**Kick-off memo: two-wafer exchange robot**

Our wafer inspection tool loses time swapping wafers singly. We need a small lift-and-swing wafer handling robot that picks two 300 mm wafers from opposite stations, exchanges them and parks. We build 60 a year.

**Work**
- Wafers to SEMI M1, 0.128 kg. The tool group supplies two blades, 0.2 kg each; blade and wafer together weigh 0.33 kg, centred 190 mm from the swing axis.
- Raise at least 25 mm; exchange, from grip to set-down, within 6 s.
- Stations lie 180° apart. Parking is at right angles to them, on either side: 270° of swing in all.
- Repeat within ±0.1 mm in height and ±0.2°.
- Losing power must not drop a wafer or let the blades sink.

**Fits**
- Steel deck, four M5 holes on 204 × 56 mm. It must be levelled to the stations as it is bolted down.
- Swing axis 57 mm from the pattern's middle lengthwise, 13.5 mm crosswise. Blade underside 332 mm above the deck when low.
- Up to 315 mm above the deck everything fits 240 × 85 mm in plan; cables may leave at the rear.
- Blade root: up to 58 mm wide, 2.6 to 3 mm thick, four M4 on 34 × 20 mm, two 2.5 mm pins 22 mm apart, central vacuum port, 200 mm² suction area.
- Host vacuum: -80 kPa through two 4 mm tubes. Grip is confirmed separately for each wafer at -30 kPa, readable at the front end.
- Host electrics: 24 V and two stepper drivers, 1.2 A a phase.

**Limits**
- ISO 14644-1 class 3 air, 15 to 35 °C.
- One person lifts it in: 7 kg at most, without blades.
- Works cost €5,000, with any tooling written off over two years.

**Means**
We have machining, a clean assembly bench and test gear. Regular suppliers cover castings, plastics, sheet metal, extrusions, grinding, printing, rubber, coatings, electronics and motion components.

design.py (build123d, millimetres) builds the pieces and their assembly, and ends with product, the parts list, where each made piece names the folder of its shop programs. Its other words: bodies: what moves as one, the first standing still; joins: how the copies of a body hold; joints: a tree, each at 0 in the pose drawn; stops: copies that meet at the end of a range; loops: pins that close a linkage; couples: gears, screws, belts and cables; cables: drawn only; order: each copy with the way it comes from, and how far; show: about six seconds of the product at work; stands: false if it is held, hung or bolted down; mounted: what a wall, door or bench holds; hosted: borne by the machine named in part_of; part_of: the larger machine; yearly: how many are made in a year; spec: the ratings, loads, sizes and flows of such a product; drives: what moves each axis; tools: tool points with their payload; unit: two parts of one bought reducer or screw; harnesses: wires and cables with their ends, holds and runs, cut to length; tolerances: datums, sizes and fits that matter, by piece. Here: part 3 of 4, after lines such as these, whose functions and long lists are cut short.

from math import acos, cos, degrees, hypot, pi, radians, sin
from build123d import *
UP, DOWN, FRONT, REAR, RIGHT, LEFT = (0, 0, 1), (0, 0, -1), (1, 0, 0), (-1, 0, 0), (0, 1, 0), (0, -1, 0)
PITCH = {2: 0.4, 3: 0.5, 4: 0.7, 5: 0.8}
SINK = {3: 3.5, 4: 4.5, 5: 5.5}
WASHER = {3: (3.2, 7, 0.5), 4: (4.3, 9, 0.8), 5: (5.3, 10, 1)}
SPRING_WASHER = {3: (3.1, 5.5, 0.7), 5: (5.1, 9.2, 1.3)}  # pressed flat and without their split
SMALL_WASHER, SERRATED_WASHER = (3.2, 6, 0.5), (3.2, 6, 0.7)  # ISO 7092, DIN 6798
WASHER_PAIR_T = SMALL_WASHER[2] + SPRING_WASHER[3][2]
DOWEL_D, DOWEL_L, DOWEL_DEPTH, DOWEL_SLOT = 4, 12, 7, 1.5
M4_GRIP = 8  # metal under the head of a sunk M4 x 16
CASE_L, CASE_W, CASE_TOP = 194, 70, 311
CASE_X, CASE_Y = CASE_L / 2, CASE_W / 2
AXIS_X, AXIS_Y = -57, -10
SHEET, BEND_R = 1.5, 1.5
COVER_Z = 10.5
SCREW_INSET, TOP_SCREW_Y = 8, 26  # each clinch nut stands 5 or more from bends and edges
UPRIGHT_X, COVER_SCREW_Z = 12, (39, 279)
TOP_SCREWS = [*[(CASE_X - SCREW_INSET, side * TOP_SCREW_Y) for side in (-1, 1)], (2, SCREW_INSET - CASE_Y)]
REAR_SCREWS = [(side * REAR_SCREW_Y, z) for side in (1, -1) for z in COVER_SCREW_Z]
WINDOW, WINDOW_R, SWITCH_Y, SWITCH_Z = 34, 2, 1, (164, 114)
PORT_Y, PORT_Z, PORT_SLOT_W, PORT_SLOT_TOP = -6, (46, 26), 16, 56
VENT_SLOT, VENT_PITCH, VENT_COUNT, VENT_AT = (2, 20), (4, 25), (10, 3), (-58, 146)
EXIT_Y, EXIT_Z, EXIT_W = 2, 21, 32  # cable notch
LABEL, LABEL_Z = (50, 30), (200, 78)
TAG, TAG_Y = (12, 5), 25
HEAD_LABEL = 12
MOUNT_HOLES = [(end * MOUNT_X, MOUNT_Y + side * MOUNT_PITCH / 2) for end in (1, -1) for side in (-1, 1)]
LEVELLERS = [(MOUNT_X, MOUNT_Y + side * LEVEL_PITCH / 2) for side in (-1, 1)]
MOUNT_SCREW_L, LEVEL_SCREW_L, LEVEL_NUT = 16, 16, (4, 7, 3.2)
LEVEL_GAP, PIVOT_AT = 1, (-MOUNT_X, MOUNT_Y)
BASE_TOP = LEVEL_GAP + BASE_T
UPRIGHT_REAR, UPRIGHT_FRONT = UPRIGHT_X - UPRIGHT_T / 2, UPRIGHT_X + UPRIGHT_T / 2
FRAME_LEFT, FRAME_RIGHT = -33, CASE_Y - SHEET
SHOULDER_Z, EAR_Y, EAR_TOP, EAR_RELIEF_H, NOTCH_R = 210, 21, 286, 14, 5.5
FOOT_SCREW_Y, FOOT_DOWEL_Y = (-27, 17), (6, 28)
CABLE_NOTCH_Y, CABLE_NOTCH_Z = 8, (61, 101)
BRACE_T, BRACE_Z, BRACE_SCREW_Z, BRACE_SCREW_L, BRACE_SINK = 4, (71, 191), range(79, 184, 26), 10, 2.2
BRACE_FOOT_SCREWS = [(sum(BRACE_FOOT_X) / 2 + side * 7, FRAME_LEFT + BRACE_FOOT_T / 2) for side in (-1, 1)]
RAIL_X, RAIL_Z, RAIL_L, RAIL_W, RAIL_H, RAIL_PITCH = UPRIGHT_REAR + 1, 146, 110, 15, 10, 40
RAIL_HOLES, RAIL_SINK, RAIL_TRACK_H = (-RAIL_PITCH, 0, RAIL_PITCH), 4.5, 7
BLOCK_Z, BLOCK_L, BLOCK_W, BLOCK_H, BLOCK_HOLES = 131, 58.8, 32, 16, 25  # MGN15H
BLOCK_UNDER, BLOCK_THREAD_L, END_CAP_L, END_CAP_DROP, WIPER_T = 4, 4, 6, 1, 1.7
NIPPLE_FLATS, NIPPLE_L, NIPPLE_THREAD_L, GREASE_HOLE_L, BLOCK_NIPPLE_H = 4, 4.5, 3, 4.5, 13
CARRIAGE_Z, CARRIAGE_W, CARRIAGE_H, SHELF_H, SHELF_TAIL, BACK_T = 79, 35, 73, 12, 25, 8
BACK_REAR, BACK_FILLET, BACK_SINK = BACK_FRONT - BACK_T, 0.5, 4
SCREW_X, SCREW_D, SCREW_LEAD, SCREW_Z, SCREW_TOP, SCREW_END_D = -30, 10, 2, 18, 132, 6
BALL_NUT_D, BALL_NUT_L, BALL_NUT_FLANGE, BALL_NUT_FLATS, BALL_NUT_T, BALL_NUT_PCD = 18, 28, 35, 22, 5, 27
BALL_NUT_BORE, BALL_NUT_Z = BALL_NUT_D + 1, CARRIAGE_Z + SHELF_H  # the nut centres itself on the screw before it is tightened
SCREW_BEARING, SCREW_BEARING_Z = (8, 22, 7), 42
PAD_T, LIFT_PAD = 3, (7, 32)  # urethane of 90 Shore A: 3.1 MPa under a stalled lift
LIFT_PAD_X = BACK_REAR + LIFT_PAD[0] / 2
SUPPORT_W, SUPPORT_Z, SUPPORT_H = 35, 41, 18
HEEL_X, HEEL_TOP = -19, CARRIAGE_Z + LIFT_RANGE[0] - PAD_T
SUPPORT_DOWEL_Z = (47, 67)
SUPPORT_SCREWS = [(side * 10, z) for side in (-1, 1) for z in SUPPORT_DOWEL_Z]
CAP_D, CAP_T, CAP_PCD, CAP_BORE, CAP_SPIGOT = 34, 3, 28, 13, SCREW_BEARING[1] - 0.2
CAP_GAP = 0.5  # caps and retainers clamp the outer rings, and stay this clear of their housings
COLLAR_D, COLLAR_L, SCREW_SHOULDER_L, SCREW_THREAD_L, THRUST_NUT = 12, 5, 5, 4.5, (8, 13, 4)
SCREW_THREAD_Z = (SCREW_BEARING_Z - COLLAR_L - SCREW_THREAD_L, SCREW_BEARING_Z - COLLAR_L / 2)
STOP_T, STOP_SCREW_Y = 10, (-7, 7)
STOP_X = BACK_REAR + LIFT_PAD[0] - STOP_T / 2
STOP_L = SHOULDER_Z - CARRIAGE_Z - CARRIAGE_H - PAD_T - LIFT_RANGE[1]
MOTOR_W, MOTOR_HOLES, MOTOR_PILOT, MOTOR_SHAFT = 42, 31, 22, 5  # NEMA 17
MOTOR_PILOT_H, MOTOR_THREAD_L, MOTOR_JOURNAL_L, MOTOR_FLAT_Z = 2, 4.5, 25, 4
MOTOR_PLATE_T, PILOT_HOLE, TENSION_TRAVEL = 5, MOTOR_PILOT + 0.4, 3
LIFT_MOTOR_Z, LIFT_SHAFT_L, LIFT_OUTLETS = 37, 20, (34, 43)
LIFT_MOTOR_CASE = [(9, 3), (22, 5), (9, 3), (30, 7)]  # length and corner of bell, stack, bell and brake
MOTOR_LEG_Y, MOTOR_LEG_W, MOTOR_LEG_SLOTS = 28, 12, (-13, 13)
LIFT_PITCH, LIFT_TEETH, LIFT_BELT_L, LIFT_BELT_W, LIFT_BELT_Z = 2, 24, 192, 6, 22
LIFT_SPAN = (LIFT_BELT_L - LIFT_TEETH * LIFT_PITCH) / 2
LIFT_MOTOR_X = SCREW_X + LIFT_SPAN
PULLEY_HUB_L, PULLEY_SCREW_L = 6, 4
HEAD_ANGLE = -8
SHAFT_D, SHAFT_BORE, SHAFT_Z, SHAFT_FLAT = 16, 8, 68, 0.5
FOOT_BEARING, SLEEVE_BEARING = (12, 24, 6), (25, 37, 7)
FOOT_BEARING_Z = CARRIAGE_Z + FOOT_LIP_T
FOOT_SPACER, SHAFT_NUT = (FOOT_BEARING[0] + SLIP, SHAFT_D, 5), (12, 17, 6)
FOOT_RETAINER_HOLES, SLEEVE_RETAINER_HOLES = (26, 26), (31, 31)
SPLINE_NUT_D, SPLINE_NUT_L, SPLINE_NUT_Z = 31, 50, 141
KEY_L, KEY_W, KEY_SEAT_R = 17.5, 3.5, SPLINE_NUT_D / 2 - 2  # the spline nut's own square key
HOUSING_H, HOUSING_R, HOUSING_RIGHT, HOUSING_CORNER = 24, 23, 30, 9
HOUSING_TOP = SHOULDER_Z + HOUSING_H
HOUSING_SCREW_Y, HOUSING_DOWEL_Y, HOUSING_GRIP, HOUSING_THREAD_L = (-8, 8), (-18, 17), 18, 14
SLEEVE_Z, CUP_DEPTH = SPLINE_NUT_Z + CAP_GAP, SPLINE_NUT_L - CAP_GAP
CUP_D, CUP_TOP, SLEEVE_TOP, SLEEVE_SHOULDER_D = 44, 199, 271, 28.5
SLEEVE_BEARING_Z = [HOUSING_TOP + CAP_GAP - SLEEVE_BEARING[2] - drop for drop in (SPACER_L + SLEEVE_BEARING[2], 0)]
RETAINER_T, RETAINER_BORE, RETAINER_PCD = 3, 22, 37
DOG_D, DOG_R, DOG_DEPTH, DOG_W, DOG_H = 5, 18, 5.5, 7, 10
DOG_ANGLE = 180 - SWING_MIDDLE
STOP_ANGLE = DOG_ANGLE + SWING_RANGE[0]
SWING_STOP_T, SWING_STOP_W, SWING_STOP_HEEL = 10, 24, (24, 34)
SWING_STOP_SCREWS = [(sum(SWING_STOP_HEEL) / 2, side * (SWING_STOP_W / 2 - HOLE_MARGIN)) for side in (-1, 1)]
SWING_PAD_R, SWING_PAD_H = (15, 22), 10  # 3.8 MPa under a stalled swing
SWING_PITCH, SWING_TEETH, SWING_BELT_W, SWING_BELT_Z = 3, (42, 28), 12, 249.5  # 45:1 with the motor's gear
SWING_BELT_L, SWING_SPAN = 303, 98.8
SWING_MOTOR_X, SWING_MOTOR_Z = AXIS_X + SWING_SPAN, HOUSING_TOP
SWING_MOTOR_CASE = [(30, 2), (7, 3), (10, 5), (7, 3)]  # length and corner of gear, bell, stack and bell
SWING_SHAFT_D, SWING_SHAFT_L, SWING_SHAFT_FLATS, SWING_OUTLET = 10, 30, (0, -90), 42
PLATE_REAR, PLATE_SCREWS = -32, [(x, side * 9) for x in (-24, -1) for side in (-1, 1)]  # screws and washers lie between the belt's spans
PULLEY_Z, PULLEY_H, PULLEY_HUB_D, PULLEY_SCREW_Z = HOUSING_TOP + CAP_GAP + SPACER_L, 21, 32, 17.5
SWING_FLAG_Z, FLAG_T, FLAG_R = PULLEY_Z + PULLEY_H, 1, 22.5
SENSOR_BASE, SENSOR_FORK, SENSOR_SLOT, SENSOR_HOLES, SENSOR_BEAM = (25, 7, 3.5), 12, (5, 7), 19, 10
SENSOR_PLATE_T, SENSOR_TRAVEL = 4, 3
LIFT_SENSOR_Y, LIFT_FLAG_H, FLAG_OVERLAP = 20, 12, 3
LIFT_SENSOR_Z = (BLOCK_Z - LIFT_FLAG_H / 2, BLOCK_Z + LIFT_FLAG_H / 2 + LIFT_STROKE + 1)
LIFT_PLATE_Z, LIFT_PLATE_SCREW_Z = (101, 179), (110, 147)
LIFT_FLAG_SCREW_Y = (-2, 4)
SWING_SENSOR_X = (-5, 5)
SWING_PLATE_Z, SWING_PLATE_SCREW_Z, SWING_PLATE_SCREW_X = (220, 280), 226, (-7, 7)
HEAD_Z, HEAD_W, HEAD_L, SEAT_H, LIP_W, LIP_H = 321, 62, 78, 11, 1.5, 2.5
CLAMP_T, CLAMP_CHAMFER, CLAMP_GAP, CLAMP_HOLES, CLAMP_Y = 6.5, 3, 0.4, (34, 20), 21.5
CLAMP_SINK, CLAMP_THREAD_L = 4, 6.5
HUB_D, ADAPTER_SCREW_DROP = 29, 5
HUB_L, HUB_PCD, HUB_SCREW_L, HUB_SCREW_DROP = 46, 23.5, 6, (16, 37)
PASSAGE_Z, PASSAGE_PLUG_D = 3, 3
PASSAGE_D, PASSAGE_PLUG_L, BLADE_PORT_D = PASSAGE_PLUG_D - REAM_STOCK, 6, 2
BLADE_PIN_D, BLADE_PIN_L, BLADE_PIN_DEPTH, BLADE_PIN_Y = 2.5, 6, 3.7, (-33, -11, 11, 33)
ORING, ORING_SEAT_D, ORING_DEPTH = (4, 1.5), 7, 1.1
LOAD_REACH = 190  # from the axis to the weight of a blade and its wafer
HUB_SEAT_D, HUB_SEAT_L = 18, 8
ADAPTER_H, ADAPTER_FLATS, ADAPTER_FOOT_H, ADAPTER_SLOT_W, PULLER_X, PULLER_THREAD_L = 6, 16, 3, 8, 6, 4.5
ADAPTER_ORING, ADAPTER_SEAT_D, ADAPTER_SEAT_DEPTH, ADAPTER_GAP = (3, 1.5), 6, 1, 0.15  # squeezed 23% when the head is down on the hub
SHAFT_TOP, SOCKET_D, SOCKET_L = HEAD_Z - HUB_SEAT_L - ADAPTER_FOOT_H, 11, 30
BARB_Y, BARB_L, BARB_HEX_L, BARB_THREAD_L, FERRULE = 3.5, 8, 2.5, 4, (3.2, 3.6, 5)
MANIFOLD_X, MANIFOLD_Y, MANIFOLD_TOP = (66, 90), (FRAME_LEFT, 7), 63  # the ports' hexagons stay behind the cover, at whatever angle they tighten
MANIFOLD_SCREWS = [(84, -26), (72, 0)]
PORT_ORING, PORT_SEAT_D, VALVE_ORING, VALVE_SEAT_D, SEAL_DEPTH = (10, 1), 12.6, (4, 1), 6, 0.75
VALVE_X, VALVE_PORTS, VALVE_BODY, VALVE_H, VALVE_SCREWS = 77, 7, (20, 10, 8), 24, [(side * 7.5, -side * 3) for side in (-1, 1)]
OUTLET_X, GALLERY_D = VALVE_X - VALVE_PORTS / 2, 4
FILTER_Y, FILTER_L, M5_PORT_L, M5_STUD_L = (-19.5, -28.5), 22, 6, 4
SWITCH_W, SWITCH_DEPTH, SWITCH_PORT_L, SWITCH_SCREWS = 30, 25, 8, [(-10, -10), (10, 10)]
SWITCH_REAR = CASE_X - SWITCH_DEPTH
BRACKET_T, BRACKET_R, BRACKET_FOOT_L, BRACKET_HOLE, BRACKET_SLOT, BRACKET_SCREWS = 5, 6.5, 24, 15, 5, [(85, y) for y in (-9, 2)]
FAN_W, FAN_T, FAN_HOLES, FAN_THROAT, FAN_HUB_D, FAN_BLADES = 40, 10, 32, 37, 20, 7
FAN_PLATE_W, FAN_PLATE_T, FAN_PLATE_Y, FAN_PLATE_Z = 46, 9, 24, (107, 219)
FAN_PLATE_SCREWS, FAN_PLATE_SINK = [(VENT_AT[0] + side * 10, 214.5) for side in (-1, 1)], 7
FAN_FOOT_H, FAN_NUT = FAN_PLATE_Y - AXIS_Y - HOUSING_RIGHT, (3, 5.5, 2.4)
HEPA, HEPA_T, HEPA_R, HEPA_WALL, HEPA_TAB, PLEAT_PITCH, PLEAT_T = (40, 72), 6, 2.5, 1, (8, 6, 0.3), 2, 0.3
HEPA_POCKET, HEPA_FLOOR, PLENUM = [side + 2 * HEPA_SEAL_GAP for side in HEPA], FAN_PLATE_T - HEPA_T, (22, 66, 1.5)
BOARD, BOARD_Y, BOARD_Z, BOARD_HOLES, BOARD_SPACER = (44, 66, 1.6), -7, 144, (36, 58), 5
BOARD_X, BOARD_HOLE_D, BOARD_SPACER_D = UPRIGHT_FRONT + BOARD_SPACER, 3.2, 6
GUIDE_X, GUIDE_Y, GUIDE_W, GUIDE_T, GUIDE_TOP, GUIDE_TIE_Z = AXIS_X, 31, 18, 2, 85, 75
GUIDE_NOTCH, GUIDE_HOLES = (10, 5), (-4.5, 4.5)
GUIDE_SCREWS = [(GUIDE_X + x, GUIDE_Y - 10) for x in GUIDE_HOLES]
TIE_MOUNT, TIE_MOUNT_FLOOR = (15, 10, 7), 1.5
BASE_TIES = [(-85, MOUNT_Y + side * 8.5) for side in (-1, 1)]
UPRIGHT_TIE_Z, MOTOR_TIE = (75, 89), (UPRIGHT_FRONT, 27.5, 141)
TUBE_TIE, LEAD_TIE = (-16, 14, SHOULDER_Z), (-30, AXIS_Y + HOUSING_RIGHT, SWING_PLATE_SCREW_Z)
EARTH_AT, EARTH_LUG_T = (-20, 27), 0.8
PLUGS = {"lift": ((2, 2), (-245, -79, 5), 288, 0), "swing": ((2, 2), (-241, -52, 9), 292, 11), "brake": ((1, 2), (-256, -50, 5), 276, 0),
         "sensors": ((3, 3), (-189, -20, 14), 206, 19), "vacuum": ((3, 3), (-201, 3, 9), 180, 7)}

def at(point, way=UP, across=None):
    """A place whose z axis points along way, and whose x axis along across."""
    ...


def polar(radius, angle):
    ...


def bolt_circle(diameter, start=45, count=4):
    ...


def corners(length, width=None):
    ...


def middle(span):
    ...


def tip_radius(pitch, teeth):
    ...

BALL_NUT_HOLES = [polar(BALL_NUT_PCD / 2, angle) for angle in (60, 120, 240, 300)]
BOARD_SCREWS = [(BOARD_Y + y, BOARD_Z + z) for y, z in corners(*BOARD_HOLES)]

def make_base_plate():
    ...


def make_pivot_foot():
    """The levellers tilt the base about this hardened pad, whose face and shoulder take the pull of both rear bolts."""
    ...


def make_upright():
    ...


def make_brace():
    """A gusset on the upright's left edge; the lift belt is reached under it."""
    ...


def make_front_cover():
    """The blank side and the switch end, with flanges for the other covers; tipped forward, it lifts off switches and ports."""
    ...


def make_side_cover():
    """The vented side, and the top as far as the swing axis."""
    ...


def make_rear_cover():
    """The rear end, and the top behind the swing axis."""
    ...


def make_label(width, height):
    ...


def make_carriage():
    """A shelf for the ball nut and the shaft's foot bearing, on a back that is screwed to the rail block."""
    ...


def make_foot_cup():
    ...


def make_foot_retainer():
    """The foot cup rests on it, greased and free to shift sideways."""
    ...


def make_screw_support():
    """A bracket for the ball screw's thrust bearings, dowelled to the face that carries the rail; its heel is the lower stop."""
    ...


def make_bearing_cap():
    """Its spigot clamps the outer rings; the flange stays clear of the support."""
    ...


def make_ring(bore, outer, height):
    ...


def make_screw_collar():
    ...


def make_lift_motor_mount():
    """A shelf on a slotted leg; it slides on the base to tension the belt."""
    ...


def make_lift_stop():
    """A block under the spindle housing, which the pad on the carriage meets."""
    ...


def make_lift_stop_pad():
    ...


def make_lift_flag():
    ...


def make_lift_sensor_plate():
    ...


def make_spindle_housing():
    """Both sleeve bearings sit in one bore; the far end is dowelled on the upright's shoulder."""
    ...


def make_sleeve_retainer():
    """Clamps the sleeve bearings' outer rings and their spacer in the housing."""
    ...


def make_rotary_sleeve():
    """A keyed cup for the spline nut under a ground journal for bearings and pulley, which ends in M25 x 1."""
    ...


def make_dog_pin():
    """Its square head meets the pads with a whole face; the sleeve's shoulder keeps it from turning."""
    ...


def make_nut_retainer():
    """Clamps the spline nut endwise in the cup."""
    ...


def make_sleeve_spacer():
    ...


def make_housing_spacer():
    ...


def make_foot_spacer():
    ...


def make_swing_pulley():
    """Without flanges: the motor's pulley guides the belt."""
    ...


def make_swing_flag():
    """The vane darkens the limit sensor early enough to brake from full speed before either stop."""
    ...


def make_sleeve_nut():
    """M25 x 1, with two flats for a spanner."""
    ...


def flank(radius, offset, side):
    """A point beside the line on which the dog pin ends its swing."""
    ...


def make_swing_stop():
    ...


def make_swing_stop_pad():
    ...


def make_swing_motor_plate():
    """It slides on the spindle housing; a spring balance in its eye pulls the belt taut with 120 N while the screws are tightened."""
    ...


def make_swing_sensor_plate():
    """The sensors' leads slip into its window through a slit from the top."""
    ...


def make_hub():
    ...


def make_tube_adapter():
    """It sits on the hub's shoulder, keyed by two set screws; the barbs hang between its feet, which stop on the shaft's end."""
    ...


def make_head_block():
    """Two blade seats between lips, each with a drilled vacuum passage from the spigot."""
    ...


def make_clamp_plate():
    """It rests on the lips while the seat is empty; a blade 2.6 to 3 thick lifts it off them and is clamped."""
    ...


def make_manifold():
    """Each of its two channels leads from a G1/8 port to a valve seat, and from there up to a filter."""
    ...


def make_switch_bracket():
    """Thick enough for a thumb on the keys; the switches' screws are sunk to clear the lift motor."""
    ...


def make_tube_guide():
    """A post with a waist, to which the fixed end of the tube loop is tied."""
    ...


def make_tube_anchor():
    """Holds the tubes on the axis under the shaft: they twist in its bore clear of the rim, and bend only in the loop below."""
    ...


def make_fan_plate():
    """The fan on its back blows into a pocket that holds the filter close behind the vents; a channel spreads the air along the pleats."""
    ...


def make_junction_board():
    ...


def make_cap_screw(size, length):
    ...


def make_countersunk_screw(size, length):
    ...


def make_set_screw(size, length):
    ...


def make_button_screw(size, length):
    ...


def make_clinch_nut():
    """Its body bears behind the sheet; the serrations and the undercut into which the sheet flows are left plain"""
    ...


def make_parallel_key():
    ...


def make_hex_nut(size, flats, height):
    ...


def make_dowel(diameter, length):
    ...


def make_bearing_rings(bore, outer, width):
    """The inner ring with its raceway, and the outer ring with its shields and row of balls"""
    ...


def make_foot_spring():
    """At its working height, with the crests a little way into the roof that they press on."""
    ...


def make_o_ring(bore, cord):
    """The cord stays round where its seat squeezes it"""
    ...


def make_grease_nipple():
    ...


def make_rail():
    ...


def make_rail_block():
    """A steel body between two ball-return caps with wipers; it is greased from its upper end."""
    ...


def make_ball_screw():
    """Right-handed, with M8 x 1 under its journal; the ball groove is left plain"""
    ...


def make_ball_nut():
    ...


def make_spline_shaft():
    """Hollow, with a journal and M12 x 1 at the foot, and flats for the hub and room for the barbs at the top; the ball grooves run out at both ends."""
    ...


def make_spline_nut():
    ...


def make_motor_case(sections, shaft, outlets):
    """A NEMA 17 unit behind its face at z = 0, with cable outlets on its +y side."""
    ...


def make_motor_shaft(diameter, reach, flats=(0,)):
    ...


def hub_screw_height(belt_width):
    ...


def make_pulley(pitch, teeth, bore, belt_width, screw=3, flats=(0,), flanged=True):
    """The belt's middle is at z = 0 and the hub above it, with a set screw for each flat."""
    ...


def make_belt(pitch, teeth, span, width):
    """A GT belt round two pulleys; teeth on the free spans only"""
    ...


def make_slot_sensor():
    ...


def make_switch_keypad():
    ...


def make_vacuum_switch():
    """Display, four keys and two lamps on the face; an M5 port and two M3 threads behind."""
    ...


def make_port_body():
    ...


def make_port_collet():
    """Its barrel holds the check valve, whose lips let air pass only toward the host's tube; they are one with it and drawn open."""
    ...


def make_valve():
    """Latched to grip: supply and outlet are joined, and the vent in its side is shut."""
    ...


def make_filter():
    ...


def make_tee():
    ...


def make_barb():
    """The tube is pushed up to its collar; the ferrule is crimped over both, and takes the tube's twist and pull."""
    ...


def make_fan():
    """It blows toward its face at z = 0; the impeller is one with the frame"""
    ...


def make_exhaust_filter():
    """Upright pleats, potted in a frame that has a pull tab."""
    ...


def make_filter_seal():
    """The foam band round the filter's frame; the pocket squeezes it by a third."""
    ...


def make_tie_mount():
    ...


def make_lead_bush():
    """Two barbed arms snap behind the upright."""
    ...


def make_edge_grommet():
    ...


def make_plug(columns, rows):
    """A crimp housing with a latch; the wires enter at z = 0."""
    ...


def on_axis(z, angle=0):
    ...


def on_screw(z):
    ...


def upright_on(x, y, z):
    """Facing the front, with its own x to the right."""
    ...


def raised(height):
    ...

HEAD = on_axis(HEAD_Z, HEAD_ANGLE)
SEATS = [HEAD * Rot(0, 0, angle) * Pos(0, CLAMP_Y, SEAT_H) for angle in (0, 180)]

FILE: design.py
LOAD_POINTS = [tuple((seat * Pos(0, LOAD_REACH - CLAMP_Y)).position) for seat in SEATS]
RAIL = at((RAIL_X, AXIS_Y, RAIL_Z), REAR, UP)
NIPPLES = [RAIL * at((BLOCK_Z - RAIL_Z + BLOCK_L / 2, 0, BLOCK_NIPPLE_H), FRONT, RIGHT),
           on_screw(BALL_NUT_Z) * at((0, BALL_NUT_FLANGE / 2, BALL_NUT_T / 2), RIGHT, FRONT)]
LIFT_MOTOR = at((LIFT_MOTOR_X, AXIS_Y, LIFT_MOTOR_Z), DOWN, REAR)
SWING_MOTOR = Location((SWING_MOTOR_X, AXIS_Y, SWING_MOTOR_Z))
LIFT_MOTOR_PULLEY = Location((LIFT_MOTOR_X, AXIS_Y, LIFT_BELT_Z))
SWING_MOTOR_PULLEY = Location((SWING_MOTOR_X, AXIS_Y, SWING_BELT_Z))
BEARING_CAP = at((SCREW_X, AXIS_Y, SUPPORT_Z - CAP_GAP), DOWN, FRONT)
FAN = at((VENT_AT[0], FAN_PLATE_Y, VENT_AT[1]), RIGHT, REAR)
SWING_PADS = [on_axis(SHOULDER_Z - SWING_STOP_T / 2)
              * at(flank(middle(SWING_PAD_R), DOG_W / 2 + PAD_T, side), polar(1, side * (STOP_ANGLE + 90)), polar(1, side * STOP_ANGLE))
              for side in (1, -1)]
SENSORS = [*[at((UPRIGHT_REAR - SENSOR_PLATE_T, LIFT_SENSOR_Y, z), REAR, RIGHT) for z in LIFT_SENSOR_Z],
           *[at((AXIS_X + x, AXIS_Y + HOUSING_RIGHT, SWING_FLAG_Z + FLAG_T / 2), LEFT, UP) for x in SWING_SENSOR_X]]
SENSOR_PLATE_SCREWS = [*[at((UPRIGHT_REAR - SENSOR_PLATE_T, LIFT_SENSOR_Y, z), REAR) for z in LIFT_PLATE_SCREW_Z],
                       *[at((AXIS_X + x, AXIS_Y + HOUSING_RIGHT + SENSOR_PLATE_T, SWING_PLATE_SCREW_Z), RIGHT) for x in SWING_PLATE_SCREW_X]]
LIFT_TENSION_SCREWS = [Location((LIFT_MOTOR_X + x, AXIS_Y + MOTOR_LEG_Y, LIFT_MOTOR_Z)) for x in MOTOR_LEG_SLOTS]
SWING_TENSION_SCREWS = [Location((x, AXIS_Y + y, SWING_MOTOR_Z + MOTOR_PLATE_T)) for x, y in PLATE_SCREWS]
SWITCHES = [upright_on(SWITCH_REAR, SWITCH_Y, z) for z in SWITCH_Z]
PORTS = [upright_on(MANIFOLD_X[1], PORT_Y, z) for z in PORT_Z]
VALVES = [at((VALVE_X, MANIFOLD_Y[1], z), RIGHT, FRONT) for z in PORT_Z]
ADAPTER = HEAD * raised(-HUB_SEAT_L)
BARBS = [ADAPTER * at((0, side * BARB_Y, 0), DOWN, FRONT) for side in (1, -1)]
TIE_MOUNTS = [Location((x, y, BASE_TOP)) for x, y in BASE_TIES] + [at((UPRIGHT_X, CABLE_NOTCH_Y, z), RIGHT, FRONT) for z in UPRIGHT_TIE_Z]
TIE_MOUNTS += [at(TUBE_TIE, DOWN, FRONT), at(LEAD_TIE, RIGHT, UP), at(MOTOR_TIE, FRONT, UP)]
PLUG_PLACES = {name: at(entry, polar(1, heading), polar(1, heading + 90)) * Rot(dip, 0, 0) for name, (_, entry, heading, dip) in PLUGS.items()}
TEES = [place * at((0, 0, -SWITCH_PORT_L), DOWN, FRONT) for place in SWITCHES]
FILTERS = [Location((OUTLET_X, y, MANIFOLD_TOP)) for y in FILTER_Y]
SHEET_SCREWS = [*[at((x, y, CASE_TOP)) for x, y in TOP_SCREWS], at((CASE_X - SCREW_INSET, CASE_Y, COVER_SCREW_Z[0]), RIGHT),
                *[at((-CASE_X, y, z), REAR) for y, z in REAR_SCREWS]]
LOW_SCREWS = SHEET_SCREWS[-2:]  # button heads over the left rear mounting bolt
COVER_SCREWS = SHEET_SCREWS[:-2] + [at((UPRIGHT_X, CASE_Y, z), RIGHT) for z in COVER_SCREW_Z]
CARRIAGE_SCREWS = [at((BACK_REAR + BACK_SINK, AXIS_Y + y, BLOCK_Z + z), REAR) for y, z in corners(BLOCK_HOLES)]
# Screws inside that have a plain washer and a spring washer each
LOCKED = {"Motor screw": [motor * Pos(x, y, MOTOR_PLATE_T) for motor in (LIFT_MOTOR, SWING_MOTOR) for x, y in corners(MOTOR_HOLES)],
          "Sensor screw": [place * Pos(side * SENSOR_HOLES / 2, 0, SENSOR_BASE[2]) for place in SENSORS for side in (-1, 1)],
          "Bracket screw": [Location((x, y, MANIFOLD_TOP + BRACKET_T)) for x, y in BRACKET_SCREWS]}
LOCKED_SEATS = {f"{screw}-{n}": place for screw, places in LOCKED.items() for n, place in enumerate(places, 1)}

if __name__ == "__main__":
    m3x6, m3x8, m3x10, m3x12 = (make_cap_screw(3, length) for length in (6, 8, 10, 12))

    m4x12, m4x16 = (make_cap_screw(4, length) for length in (12, 16))
    set_m3x4, set_m4x6, dowel = make_set_screw(3, PULLEY_SCREW_L), make_set_screw(4, HUB_SCREW_L), make_dowel(DOWEL_D, DOWEL_L)
    washer = {size: make_ring(*sizes) for size, sizes in WASHER.items()}
    screw_inner, screw_outer = make_bearing_rings(*SCREW_BEARING)
    foot_inner, foot_outer = make_bearing_rings(*FOOT_BEARING)
    sleeve_inner, sleeve_outer = make_bearing_rings(*SLEEVE_BEARING)
    screw_bearings = [on_screw(SCREW_BEARING_Z + k * SCREW_BEARING[2]) for k in (0, 1)]
    sleeve_bearings = [on_axis(z) for z in SLEEVE_BEARING_Z]
    pulley_screws = [place * at((bore / 2 - SHAFT_FLAT + PULLEY_SCREW_L, 0, hub_screw_height(LIFT_BELT_W)), FRONT)
                     for place, bore in ((on_screw(LIFT_BELT_Z), SCREW_END_D), (LIFT_MOTOR_PULLEY, MOTOR_SHAFT))]
    pulley_screws.append(on_axis(PULLEY_Z) * at((SLEEVE_BEARING[0] / 2 - SHAFT_FLAT + PULLEY_SCREW_L, 0, PULLEY_SCREW_Z), FRONT))

    assembly = Compound(children=[
        raised(LEVEL_GAP) * make_base_plate(),  # Base plate-1
        *[Pos(x, y, LEVEL_GAP + MOUNT_SCREW_L) * make_cap_screw(5, MOUNT_SCREW_L) for x, y in MOUNT_HOLES[:2]],  # Mounting screw
        *[Pos(x, y, BASE_TOP) * make_ring(*SPRING_WASHER[5]) for x, y in MOUNT_HOLES[:2]],  # Mounting washer
        Pos(*PIVOT_AT, LEVEL_GAP) * make_pivot_foot(),  # Pivot foot-1
        *[Pos(x, y, LEVEL_SCREW_L) * make_set_screw(4, LEVEL_SCREW_L) for x, y in LEVELLERS],  # Levelling screw
        *[Pos(x, y, BASE_TOP) * washer[4] for x, y in LEVELLERS],  # Levelling washer
        *[Pos(x, y, BASE_TOP + WASHER[4][2]) * Rot(0, 0, 30) * make_hex_nut(*LEVEL_NUT) for x, y in LEVELLERS],  # Levelling nut
        Pos(UPRIGHT_X, 0, 0) * make_upright(),  # Upright-1
        *[at((UPRIGHT_X, y, LEVEL_GAP + SINK[5]), DOWN) * make_cap_screw(5, 12) for y in FOOT_SCREW_Y],  # Upright screw
        *[Pos(UPRIGHT_X, y, BASE_TOP - DOWEL_L / 2) * dowel for y in FOOT_DOWEL_Y],  # Base dowel
        Location() * make_brace(),  # Brace-1
        *[at((x, y, LEVEL_GAP + SINK[4]), DOWN) * m4x12 for x, y in BRACE_FOOT_SCREWS],  # Brace foot screw
        *[at((UPRIGHT_X, FRAME_LEFT + BRACE_SINK, z), LEFT) * make_button_screw(4, BRACE_SCREW_L) for z in BRACE_SCREW_Z],  # Brace screw

        Location() * make_front_cover(),  # Front cover-1
        Location() * make_side_cover(),  # Side cover-1
        Location() * make_rear_cover(),  # Rear cover-1
        *[place * at((0, 0, -2 * SHEET), DOWN) * make_clinch_nut() for place in SHEET_SCREWS],  # Clinch nut
        *[place * make_ring(*SMALL_WASHER) for place in COVER_SCREWS],  # Cover plain washer
        *[place * raised(SMALL_WASHER[2]) * make_ring(*SPRING_WASHER[3]) for place in COVER_SCREWS],  # Cover washer
        *[place * raised(WASHER_PAIR_T) * m3x8 for place in COVER_SCREWS],  # Cover screw
        *[place * make_button_screw(3, 6) for place in LOW_SCREWS],  # Low cover screw
        upright_on(-CASE_X, EXIT_Y, COVER_Z) * make_edge_grommet(),  # Edge grommet-1
        *[upright_on(CASE_X, SWITCH_Y, z) * make_label(*LABEL) for z in LABEL_Z],  # Threshold label
        *[upright_on(CASE_X, TAG_Y, z) * make_label(*TAG) for z in SWITCH_Z],  # Switch label
        SEATS[1] * raised(LIP_H + CLAMP_T) * make_label(HEAD_LABEL, HEAD_LABEL),  # Head label-1

        # Lift
        RAIL * make_rail(),  # Lift rail-1
        *[RAIL * Pos(x, 0, RAIL_H - RAIL_SINK) * m3x12 for x in RAIL_HOLES],  # Rail screw
        RAIL * Pos(BLOCK_Z - RAIL_Z, 0, 0) * make_rail_block(),  # Rail block-1
        on_axis(CARRIAGE_Z) * make_carriage(),  # Carriage-1
        *[place * make_ring(*SPRING_WASHER[3]) for place in CARRIAGE_SCREWS],  # Carriage washer
        *[place * raised(SPRING_WASHER[3][2]) * m3x8 for place in CARRIAGE_SCREWS],  # Carriage screw
        Pos(BACK_REAR, 0, BLOCK_Z) * make_lift_flag(),  # Lift flag-1
        *[at((BACK_REAR - FLAG_T, y, BLOCK_Z), REAR) * m3x6 for y in LIFT_FLAG_SCREW_Y],  # Flag screw
        on_screw(SUPPORT_Z) * make_screw_support(),  # Screw support-1
        *[upright_on(UPRIGHT_REAR - DOWEL_L / 2, AXIS_Y, z) * dowel for z in SUPPORT_DOWEL_Z],  # Support dowel
        *[upright_on(UPRIGHT_REAR + M4_GRIP, AXIS_Y + y, z) * m4x16 for y, z in SUPPORT_SCREWS],  # Support screw
        *[place * screw_inner for place in screw_bearings],  # Thrust bearing inner
        *[place * screw_outer for place in screw_bearings],  # Thrust bearing outer
        BEARING_CAP * make_bearing_cap(),  # Bearing cap-1
        *[BEARING_CAP * Pos(x, y, CAP_T) * m3x8 for x, y in bolt_circle(CAP_PCD)],  # Bearing cap screw
        on_screw(SCREW_Z) * make_ball_screw(),  # Ball screw-1
        on_screw(BALL_NUT_Z) * make_ball_nut(),  # Ball nut-1
        *[on_screw(BALL_NUT_Z + BALL_NUT_T) * Pos(x, y) * m4x12 for x, y in BALL_NUT_HOLES],  # Nut flange screw
        *[place * make_grease_nipple() for place in NIPPLES],  # Grease nipple
        on_screw(SCREW_BEARING_Z - COLLAR_L) * make_screw_collar(),  # Screw collar-1
        on_screw(SCREW_BEARING_Z - COLLAR_L - THRUST_NUT[2]) * make_hex_nut(*THRUST_NUT),  # Thrust lock nut-1
        on_screw(LIFT_BELT_Z) * make_pulley(LIFT_PITCH, LIFT_TEETH, SCREW_END_D, LIFT_BELT_W, flanged=False),  # Lift pulley-1
        on_screw(LIFT_BELT_Z) * make_belt(LIFT_PITCH, (LIFT_TEETH, LIFT_TEETH), LIFT_SPAN, LIFT_BELT_W),  # Lift belt-1
        LIFT_MOTOR_PULLEY * make_pulley(LIFT_PITCH, LIFT_TEETH, MOTOR_SHAFT, LIFT_BELT_W),  # Lift motor pulley-1
        LIFT_MOTOR * make_motor_case(LIFT_MOTOR_CASE, MOTOR_SHAFT, LIFT_OUTLETS),  # Lift motor case-1
        LIFT_MOTOR * Rot(0, 0, 180) * make_motor_shaft(MOTOR_SHAFT, LIFT_SHAFT_L),  # Lift motor shaft-1
        Pos(LIFT_MOTOR_X, AXIS_Y, LIFT_MOTOR_Z) * make_lift_motor_mount(),  # Lift motor mount-1
        *[place * raised(WASHER_PAIR_T) * make_button_screw(3, 10) for place in LOCKED["Motor screw"]],  # Motor screw
        *[place * washer[4] for place in LIFT_TENSION_SCREWS + SWING_TENSION_SCREWS],  # Slot washer
        *[place * raised(WASHER[4][2]) * make_cap_screw(4, 35) for place in LIFT_TENSION_SCREWS],  # Lift mount screw
        *[place * set_m3x4 for place in pulley_screws],  # Pulley set screw
        Pos(STOP_X, AXIS_Y, SHOULDER_Z - STOP_L) * make_lift_stop(),  # Lift stop-1
        *[Pos(STOP_X, AXIS_Y + y, SHOULDER_Z + M4_GRIP) * m4x16 for y in STOP_SCREW_Y],  # Lift stop screw
        *[Pos(LIFT_PAD_X, AXIS_Y, z) * make_lift_stop_pad() for z in (HEEL_TOP, CARRIAGE_Z + CARRIAGE_H)],  # Lift stop pad

        # Swing
        on_axis(SHAFT_Z, HEAD_ANGLE) * make_spline_shaft(),  # Spline shaft-1
        on_axis(FOOT_BEARING_Z) * foot_inner,  # Foot bearing inner-1
        on_axis(FOOT_BEARING_Z) * foot_outer,  # Foot bearing outer-1
        on_axis(CARRIAGE_Z) * make_foot_cup(),  # Foot cup-1
        on_axis(FOOT_BEARING_Z + FOOT_BEARING[2]) * make_foot_spring(),  # Foot spring-1
        on_axis(CARRIAGE_Z - RETAINER_T) * make_foot_retainer(),  # Foot retainer-1
        *[on_axis(CARRIAGE_Z - RETAINER_T) * at((x, y, 0), DOWN) * make_countersunk_screw(3, 12) for x, y in corners(*FOOT_RETAINER_HOLES)],  # Foot retainer screw
        on_axis(FOOT_BEARING_Z - FOOT_SPACER[2]) * make_foot_spacer(),  # Foot spacer-1
        on_axis(FOOT_BEARING_Z - FOOT_SPACER[2] - SHAFT_NUT[2]) * make_hex_nut(*SHAFT_NUT),  # Shaft lock nut-1
        on_axis(SHOULDER_Z) * make_spindle_housing(),  # Spindle housing-1
        *[Pos(UPRIGHT_X, AXIS_Y + y, SHOULDER_Z + HOUSING_GRIP) * make_cap_screw(5, 30) for y in HOUSING_SCREW_Y],  # Housing screw
        *[Pos(UPRIGHT_X, AXIS_Y + y, SHOULDER_Z - DOWEL_L / 2) * dowel for y in HOUSING_DOWEL_Y],  # Housing dowel
        *[place * sleeve_inner for place in sleeve_bearings],  # Sleeve bearing inner
        *[place * sleeve_outer for place in sleeve_bearings],  # Sleeve bearing outer
        *[place * raised(SLEEVE_BEARING[2]) * make_sleeve_spacer() for place in sleeve_bearings],  # Sleeve spacer
        sleeve_bearings[0] * raised(SLEEVE_BEARING[2]) * make_housing_spacer(),  # Housing spacer-1
        on_axis(HOUSING_TOP + CAP_GAP) * make_sleeve_retainer(),  # Sleeve retainer-1
        *[on_axis(HOUSING_TOP + CAP_GAP + RETAINER_T) * Pos(x, y) * m3x8 for x, y in corners(*SLEEVE_RETAINER_HOLES)],  # Sleeve retainer screw
        on_axis(SLEEVE_Z) * make_rotary_sleeve(),  # Rotary sleeve-1
        on_axis(SPLINE_NUT_Z) * make_spline_nut(),  # Spline nut-1
        on_axis(SPLINE_NUT_Z) * at((KEY_SEAT_R, 0, SPLINE_NUT_L / 2), FRONT, UP) * make_parallel_key(),  # Parallel key-1
        on_axis(SPLINE_NUT_Z - RETAINER_T) * make_nut_retainer(),  # Nut retainer-1
        *[on_axis(SPLINE_NUT_Z - RETAINER_T) * at((x, y, 0), DOWN) * m3x8 for x, y in bolt_circle(RETAINER_PCD)],  # Retainer screw
        on_axis(CUP_TOP, DOG_ANGLE) * Pos(DOG_R, 0) * make_dog_pin(),  # Dog pin-1
        on_axis(SHOULDER_Z - SWING_STOP_T) * make_swing_stop(),  # Swing stop-1
        *[place * make_swing_stop_pad() for place in SWING_PADS],  # Swing stop pad
        *[on_axis(SHOULDER_Z - SWING_STOP_T) * at((x, y, 0), DOWN) * m4x16 for x, y in SWING_STOP_SCREWS],  # Swing stop screw
        on_axis(PULLEY_Z) * make_swing_pulley(),  # Swing pulley-1
        on_axis(SWING_FLAG_Z) * make_swing_flag(),  # Swing flag-1
        on_axis(SWING_FLAG_Z + FLAG_T) * make_sleeve_nut(),  # Sleeve nut-1
        on_axis(SWING_BELT_Z) * make_belt(SWING_PITCH, SWING_TEETH, SWING_SPAN, SWING_BELT_W),  # Swing belt-1
        SWING_MOTOR_PULLEY * make_pulley(SWING_PITCH, SWING_TEETH[1], SWING_SHAFT_D, SWING_BELT_W, 4, SWING_SHAFT_FLATS),  # Swing motor pulley-1
        *[SWING_MOTOR_PULLEY * Rot(0, 0, angle) * at((SWING_SHAFT_D / 2 - SHAFT_FLAT + HUB_SCREW_L, 0, hub_screw_height(SWING_BELT_W)), FRONT) * set_m4x6
          for angle in SWING_SHAFT_FLATS],  # Drive set screw
        SWING_MOTOR * make_motor_case(SWING_MOTOR_CASE, SWING_SHAFT_D, [SWING_OUTLET]),  # Swing motor case-1
        SWING_MOTOR * make_motor_shaft(SWING_SHAFT_D, SWING_SHAFT_L, SWING_SHAFT_FLATS),  # Swing motor shaft-1
        SWING_MOTOR * make_swing_motor_plate(),  # Swing motor plate-1
        *[place * raised(WASHER[4][2]) * m4x12 for place in SWING_TENSION_SCREWS],  # Swing plate screw

        # Home and limit sensors
        upright_on(UPRIGHT_REAR - SENSOR_PLATE_T, LIFT_SENSOR_Y, LIFT_PLATE_Z[0]) * make_lift_sensor_plate(),  # Lift sensor plate-1
        at((AXIS_X, AXIS_Y + HOUSING_RIGHT, SWING_PLATE_Z[0]), RIGHT, REAR) * make_swing_sensor_plate(),  # Swing sensor plate-1
        *[place * washer[3] for place in SENSOR_PLATE_SCREWS],  # Sensor plate washer
        *[place * raised(WASHER[3][2]) * m3x10 for place in SENSOR_PLATE_SCREWS],  # Sensor plate screw
        *[place * make_slot_sensor() for place in SENSORS],  # Slot sensor
        *[place * raised(WASHER_PAIR_T) * m3x8 for place in LOCKED["Sensor screw"]],  # Sensor screw
        *[upright_on(UPRIGHT_FRONT, LIFT_SENSOR_Y, z) * make_lead_bush() for z in LIFT_SENSOR_Z],  # Lead bush

        HEAD * make_hub(),  # Hub-1
        *[HEAD * at((0, side * (SHAFT_D / 2 - SHAFT_FLAT + HUB_SCREW_L), -drop), (0, side, 0)) * set_m4x6
          for side in (1, -1) for drop in HUB_SCREW_DROP],  # Hub set screw
        HEAD * make_head_block(),  # Head block-1
        *[HEAD * Pos(x, y, SEAT_H - SINK[3]) * m3x12 for x, y in bolt_circle(HUB_PCD)],  # Head screw
        *[HEAD * at((0, side * HEAD_L / 2, PASSAGE_Z), (0, -side, 0)) * make_dowel(PASSAGE_PLUG_D, PASSAGE_PLUG_L) for side in (1, -1)],  # Passage plug
        *[HEAD * Pos(0, y, SEAT_H - BLADE_PIN_DEPTH) * make_dowel(BLADE_PIN_D, BLADE_PIN_L) for y in BLADE_PIN_Y],  # Locating pin
        *[seat * raised(ORING[1] / 2 - ORING_DEPTH) * make_o_ring(*ORING) for seat in SEATS],  # Port O-ring
        *[seat * raised(LIP_H) * make_clamp_plate() for seat in SEATS],  # Clamp plate
        *[seat * Pos(x, y, LIP_H + CLAMP_T - CLAMP_SINK) * make_cap_screw(4, 10) for seat in SEATS for x, y in corners(*CLAMP_HOLES)],  # Clamp screw
        ADAPTER * make_tube_adapter(),  # Tube adapter-1
        *[HEAD * at((0, side * (ADAPTER_FLATS / 2 + HUB_SCREW_L), -ADAPTER_SCREW_DROP), (0, side, 0)) * set_m4x6 for side in (1, -1)],  # Adapter set screw
        *[ADAPTER * Pos(0, side * BARB_Y, ADAPTER_H - ADAPTER_SEAT_DEPTH + ADAPTER_ORING[1] / 2) * make_o_ring(*ADAPTER_ORING)
          for side in (1, -1)],  # Adapter O-ring
        *[place * make_barb() for place in BARBS],  # Barb fitting
        *[place * raised(BARB_HEX_L) * make_ring(*FERRULE) for place in BARBS],  # Tube ferrule

        Pos(VALVE_X, 0, BASE_TOP) * make_manifold(),  # Manifold-1
        *[at((x, y, LEVEL_GAP + SINK[4]), DOWN) * m4x12 for x, y in MANIFOLD_SCREWS],  # Manifold screw
        *[place * make_port_body() for place in PORTS],  # Port fitting
        *[place * make_port_collet() for place in PORTS],  # Port collet
        *[place * raised(SEAL_DEPTH - PORT_ORING[1] / 2) * make_o_ring(*PORT_ORING) for place in PORTS],  # Fitting O-ring
        *[place * Pos(side * VALVE_PORTS / 2, 0, VALVE_ORING[1] / 2 - SEAL_DEPTH) * make_o_ring(*VALVE_ORING)
          for place in VALVES for side in (-1, 1)],  # Valve O-ring
        *[place * make_valve() for place in VALVES],  # Solenoid valve
        *[place * Pos(x, y, VALVE_BODY[2]) * make_cap_screw(2, 12) for place in VALVES for x, y in VALVE_SCREWS],  # Valve screw
        *[place * make_filter() for place in FILTERS],  # Vacuum filter
        Pos(SWITCH_REAR, SWITCH_Y, MANIFOLD_TOP) * make_switch_bracket(),  # Switch bracket-1
        *[place * raised(WASHER_PAIR_T) * m3x12 for place in LOCKED["Bracket screw"]],  # Bracket screw
        *[place * make_vacuum_switch() for place in SWITCHES],  # Vacuum switch
        *[place * make_switch_keypad() for place in SWITCHES],  # Switch keypad
        *[place * at((x, y, -BRACKET_T), DOWN) * make_countersunk_screw(3, 12) for place in SWITCHES for x, y in SWITCH_SCREWS],  # Switch screw
        *[place * make_tee() for place in TEES],  # Tee fitting

        # Exhaust
        FAN * make_fan(),  # Exhaust fan-1
        FAN * make_fan_plate(),  # Fan plate-1
        *[FAN * Pos(x, y, HEPA_FLOOR) * make_countersunk_screw(3, 16) for x, y in corners(FAN_HOLES)],  # Fan screw
        *[FAN * at((x, y, -FAN_T), DOWN) * make_hex_nut(*FAN_NUT) for x, y in corners(FAN_HOLES)],  # Fan nut
        *[at((x, FAN_PLATE_Y + FAN_PLATE_T - FAN_PLATE_SINK, z), RIGHT) * m3x12 for x, z in FAN_PLATE_SCREWS],  # Fan plate screw
        FAN * raised(HEPA_FLOOR) * make_exhaust_filter(),  # Exhaust filter-1
        FAN * raised(HEPA_FLOOR) * make_filter_seal(),  # Filter seal-1

        # Board and tie mounts
        upright_on(BOARD_X, BOARD_Y, BOARD_Z) * make_junction_board(),  # Junction board-1
        *[upright_on(UPRIGHT_FRONT, y, z) * make_ring(BOARD_HOLE_D, BOARD_SPACER_D, BOARD_SPACER) for y, z in BOARD_SCREWS],  # Board spacer
        *[upright_on(BOARD_X + BOARD[2], y, z) * m3x12 for y, z in BOARD_SCREWS],  # Board screw

        Pos(GUIDE_X, GUIDE_Y, BASE_TOP) * make_tube_guide(),  # Tube guide-1
        *[Pos(x, y, BASE_TOP + GUIDE_T) * m3x8 for x, y in GUIDE_SCREWS],  # Guide screw
        on_axis(CARRIAGE_Z) * make_tube_anchor(),  # Tube anchor-1
        *[on_axis(CARRIAGE_Z) * at((-SHELF_TAIL - GUIDE_T, y, SHELF_H / 2), REAR) * m3x8 for y in GUIDE_HOLES],  # Anchor screw
        *[place * make_tie_mount() for place in TIE_MOUNTS],  # Tie mount
        *[place * raised(TIE_MOUNT_FLOOR) * m3x6 for place in TIE_MOUNTS],  # Tie mount screw
        Pos(*EARTH_AT, BASE_TOP) * make_ring(*SERRATED_WASHER),  # Earth washer-1
        Pos(*EARTH_AT, BASE_TOP + SERRATED_WASHER[2] + EARTH_LUG_T) * m3x8,  # Earth screw-1

        # Washers of the motors, sensors and switch bracket
        *[place * make_ring(*SMALL_WASHER) for place in LOCKED_SEATS.values()],  # Plain washer
        *[place * raised(SMALL_WASHER[2]) * make_ring(*SPRING_WASHER[3]) for place in LOCKED_SEATS.values()],  # Lock washer

        *[PLUG_PLACES[name] * make_plug(*PLUGS[name][0]) for name in ("lift", "swing")],  # Motor plug
        PLUG_PLACES["brake"] * make_plug(*PLUGS["brake"][0]),  # Brake plug-1
        PLUG_PLACES["sensors"] * make_plug(*PLUGS["sensors"][0]),  # Sensor plug-1
        PLUG_PLACES["vacuum"] * make_plug(*PLUGS["vacuum"][0]),  # Valve plug-1
    ])


# The product

def copies(piece, *numbers):
    return [f"{piece}-{n}" for n in numbers]


def every(piece, count):
    return copies(piece, *range(1, count + 1))


def thread(diameter, start, end, male=False, pitch=None):
    return {"male": male, "d": diameter, "pitch": pitch or PITCH[diameter], "from": start, "to": end}


def unit(name, material, finish, grams, *threads):
    return {"bought": name, "material": material, "finish": finish, "grams": grams, **({"threads": threads} if threads else {})}


def put(names, way=UP, travel=30):
    return {"put": [names] if isinstance(names, str) else names, "from": way, "travel": travel}


def put_locked(screws, way=UP):
    """The steps for screws that go in over a plain washer and a spring washer."""
    numbers = [list(LOCKED_SEATS).index(screw) + 1 for screw in screws]
    return [put(names, way) for names in (copies("Plain washer", *numbers), copies("Lock washer", *numbers), screws)]


def group(name, first, *steps):
    return {"group": name, "steps": [{"put": [first] if isinstance(first, str) else first}, *steps]}


MILLED, FOLDED, STAINLESS, STEEL = "aluminium 6061-T6", "aluminium 5052-H32", "stainless steel 304", "bearing steel 100Cr6"
BRONZE, HARD_STAINLESS = "phosphor bronze", "stainless steel 420"
BLACK = "#1c1c1e anodised"
NYLON = "#e6dfcf plastic"

MADE = {
    (MILLED, BLACK): ["Base plate", "Head block", "Clamp plate", "Fan plate"],
    (MILLED, "aluminium"): ["Upright", "Brace", "Carriage", "Screw support", "Lift stop", "Lift motor mount", "Spindle housing", "Swing pulley", "Sleeve nut",
                            "Manifold", "Tube adapter"],
    (FOLDED, BLACK): ["Front cover", "Side cover", "Rear cover", "Switch bracket"],
    (FOLDED, "aluminium"): ["Lift sensor plate", "Swing sensor plate", "Swing motor plate", "Swing stop", "Tube guide", "Tube anchor"],
    (STAINLESS, "stainless steel"): ["Bearing cap", "Screw collar", "Lift flag", "Foot spacer", "Sleeve spacer", "Rotary sleeve", "Dog pin", "Nut retainer",
                                     "Foot retainer", "Sleeve retainer", "Housing spacer", "Swing flag", "Hub"],
    (HARD_STAINLESS, "stainless steel"): ["Pivot foot"],
    (BRONZE, "bronze"): ["Foot cup"],
    ("rubber PU", "#c8862a plastic"): ["Lift stop pad", "Swing stop pad"],
    ("PET", "white plastic"): ["Threshold label", "Switch label", "Head label"],
    ("FR4", "green plastic"): ["Junction board"],
}
STANDARD = {
    "ISO4762 M2x12": ["Valve screw"],
    "ISO4762 M3x6": ["Flag screw", "Tie mount screw"],
    "ISO4762 M3x8": ["Cover screw", "Bearing cap screw", "Sensor screw", "Retainer screw", "Sleeve retainer screw", "Guide screw",
                     "Anchor screw", "Carriage screw", "Earth screw"],
    "ISO4762 M3x10": ["Sensor plate screw"],
    "ISO4762 M3x12": ["Rail screw", "Head screw", "Board screw", "Bracket screw", "Fan plate screw"],
    "ISO4762 M4x10": ["Clamp screw"],
    "ISO4762 M4x12": ["Brace foot screw", "Nut flange screw", "Manifold screw", "Swing plate screw"],
    "ISO4762 M4x16": ["Support screw", "Lift stop screw", "Swing stop screw"],
    "ISO4762 M4x35": ["Lift mount screw"],
    "ISO4762 M5x30": ["Housing screw"],
    "ISO7380 M3x6": ["Low cover screw"],
    "ISO7380 M3x10": ["Motor screw"],
    "ISO7380 M4x10": ["Brace screw"],
    "ISO10642 M3x12": ["Switch screw", "Foot retainer screw"],
    "ISO10642 M3x16": ["Fan screw"],
    "ISO4026 M3x4": ["Pulley set screw"],
    "ISO4026 M4x6": ["Hub set screw", "Adapter set screw", "Drive set screw"],
    "ISO4026 M4x16": ["Levelling screw"],
    "ISO4032 M3": ["Fan nut"],
    "ISO4032 M4": ["Levelling nut"],
    "ISO4035 M8x1": ["Thrust lock nut"],
    "ISO7089 M3": ["Sensor plate washer"],
    "ISO7089 M4": ["Levelling washer", "Slot washer"],
    "ISO2338 4x12": ["Base dowel", "Support dowel", "Housing dowel"],
    "ISO2338 3x6": ["Passage plug"],
    "ISO2338 2.5x6": ["Locating pin"],
    "CLINCH M3": ["Clinch nut"],
    "BEARING 6901": ["Foot bearing inner", "Foot bearing outer"],
}
GUIDEWAY = "miniature profile rail size 15, 110 long, with one long block and end wipers"
BALL_SCREW = "ball screw 10 x 2, grade 7, with flanged nut, wipers and machined end"
BALL_SPLINE = f"hollow ball spline 16 x {SHAFT_TOP - SHAFT_Z}, lightly preloaded, with sealed, keyed nut 31 x 50 and machined ends"
THRUST_BEARING = "sealed angular contact ball bearing 708, 8 x 22 x 7, matched for light preload back to back"
SPINDLE_BEARING = "sealed angular contact ball bearing 71805, 25 x 37 x 7, matched for light preload back to back"
LIFT_STEPPER = "NEMA 17 stepper motor 42 x 40, 0.35 N m, 24 V 1.2 A, with spring-applied brake 0.3 N m"
SWING_STEPPER = "NEMA 17 stepper gear motor 42 x 54, 24 V 1.2 A, 0.13 N m into a backlash-free 30:1 strain wave gear, 2.7 N m and 300 N radial at the shaft"
HEPA_PANEL = f"pleated HEPA air filter H13, {HEPA[0]} x {HEPA[1]} x {HEPA_T}, 43 Pa at 2.7 m3/h, black faced, with foam edge seal"
PORT_FITTING = "push-in fitting G1/8 for 4 mm tube, with check valve that opens toward the tube at 5 kPa"
VACUUM_SWITCH = "digital vacuum switch 30 x 30, 0 to -101 kPa, 24 V 40 mA, with lead"
SEALS = {"Port O-ring": ORING, "Adapter O-ring": ADAPTER_ORING, "Valve O-ring": VALVE_ORING, "Fitting O-ring": PORT_ORING}
MOTOR_THREADS = [thread(3, (x, y, 0), (x, y, -MOTOR_THREAD_L)) for x, y in corners(MOTOR_HOLES)]
M5_STUD = thread(5, (0, 0, 0), (0, 0, -M5_STUD_L), True)


def pulley_unit(pitch, teeth, bore, width, grams, screw=3, flats=(0,), flanged=True):
    height, reach = hub_screw_height(width), (bore / 2, tip_radius(pitch, teeth) + 1.5)
    return unit(f"{pitch}GT pulley {teeth} teeth, bore {bore}, for a {width} mm belt, {'flanged' if flanged else 'without flange'}", MILLED, "aluminium", grams,
                *[thread(screw, *[(*polar(radius, angle), height) for radius in reach]) for angle in flats])


UNITS = {
    "Lift rail": unit(GUIDEWAY, STEEL, "steel", 115),
    "Rail block": unit(GUIDEWAY, STEEL, "steel", 92, *[thread(3, (x, y, BLOCK_H), (x, y, BLOCK_H - BLOCK_THREAD_L)) for x, y in corners(BLOCK_HOLES)],
                       thread(3, *[(BLOCK_L / 2 - depth, 0, BLOCK_NIPPLE_H) for depth in (0, GREASE_HOLE_L)])),
    "Ball screw": unit(BALL_SCREW, STEEL, "steel", 65, thread(THRUST_NUT[0], *[(0, 0, z - SCREW_Z) for z in SCREW_THREAD_Z], True, 1)),
    "Ball nut": unit(BALL_SCREW, STEEL, "steel", 52, thread(3, *[(0, BALL_NUT_FLANGE / 2 - depth, BALL_NUT_T / 2) for depth in (0, GREASE_HOLE_L)])),
    "Grease nipple": unit("miniature grease nipple M3", "brass C360", "brass", 0.4, thread(3, (0, 0, 0), (0, 0, -NIPPLE_THREAD_L), True)),
    "Spline shaft": unit(BALL_SPLINE, STEEL, "steel", 255, thread(12, (0, 0, 0), (0, 0, 10), True, 1)),
    "Spline nut": unit(BALL_SPLINE, STEEL, "steel", 165),
    "Parallel key": unit(f"parallel key {KEY_W} x {KEY_W} x {KEY_L}, round ends", "steel C45", "steel", 1.6),
    "Sleeve bearing inner": unit(SPINDLE_BEARING, STEEL, "steel", 7),
    "Sleeve bearing outer": unit(SPINDLE_BEARING, STEEL, "steel", 15),
    "Thrust bearing inner": unit(THRUST_BEARING, STEEL, "steel", 4),
    "Thrust bearing outer": unit(THRUST_BEARING, STEEL, "steel", 8),
    "Foot spring": {**unit("nested wave spring washer for a 24 mm bearing, 20 x 23.8, 3 turns of 0.25, free height 2.4, 34 N at 1.6",
                           "stainless spring steel 301", "stainless steel", 0.8), "flexible": True},
    "Shaft lock nut": unit("bearing lock nut M12 x 1, 17 across flats", "steel C45", "steel", 6, thread(12, (0, 0, 0), (0, 0, 6), pitch=1)),
    "Lift motor case": unit(LIFT_STEPPER, "mild steel S235", "dark grey paint", 440, *MOTOR_THREADS),
    "Lift motor shaft": unit(LIFT_STEPPER, STAINLESS, "steel", 7),
    "Swing motor case": unit(SWING_STEPPER, "mild steel S235", "dark grey paint", 310, *MOTOR_THREADS),
    "Swing motor shaft": unit(SWING_STEPPER, STAINLESS, "steel", 33),
    "Lift pulley": pulley_unit(LIFT_PITCH, LIFT_TEETH, SCREW_END_D, LIFT_BELT_W, 7, flanged=False),
    "Lift motor pulley": pulley_unit(LIFT_PITCH, LIFT_TEETH, MOTOR_SHAFT, LIFT_BELT_W, 7),
    "Swing motor pulley": pulley_unit(SWING_PITCH, SWING_TEETH[1], SWING_SHAFT_D, SWING_BELT_W, 26, 4, SWING_SHAFT_FLATS),
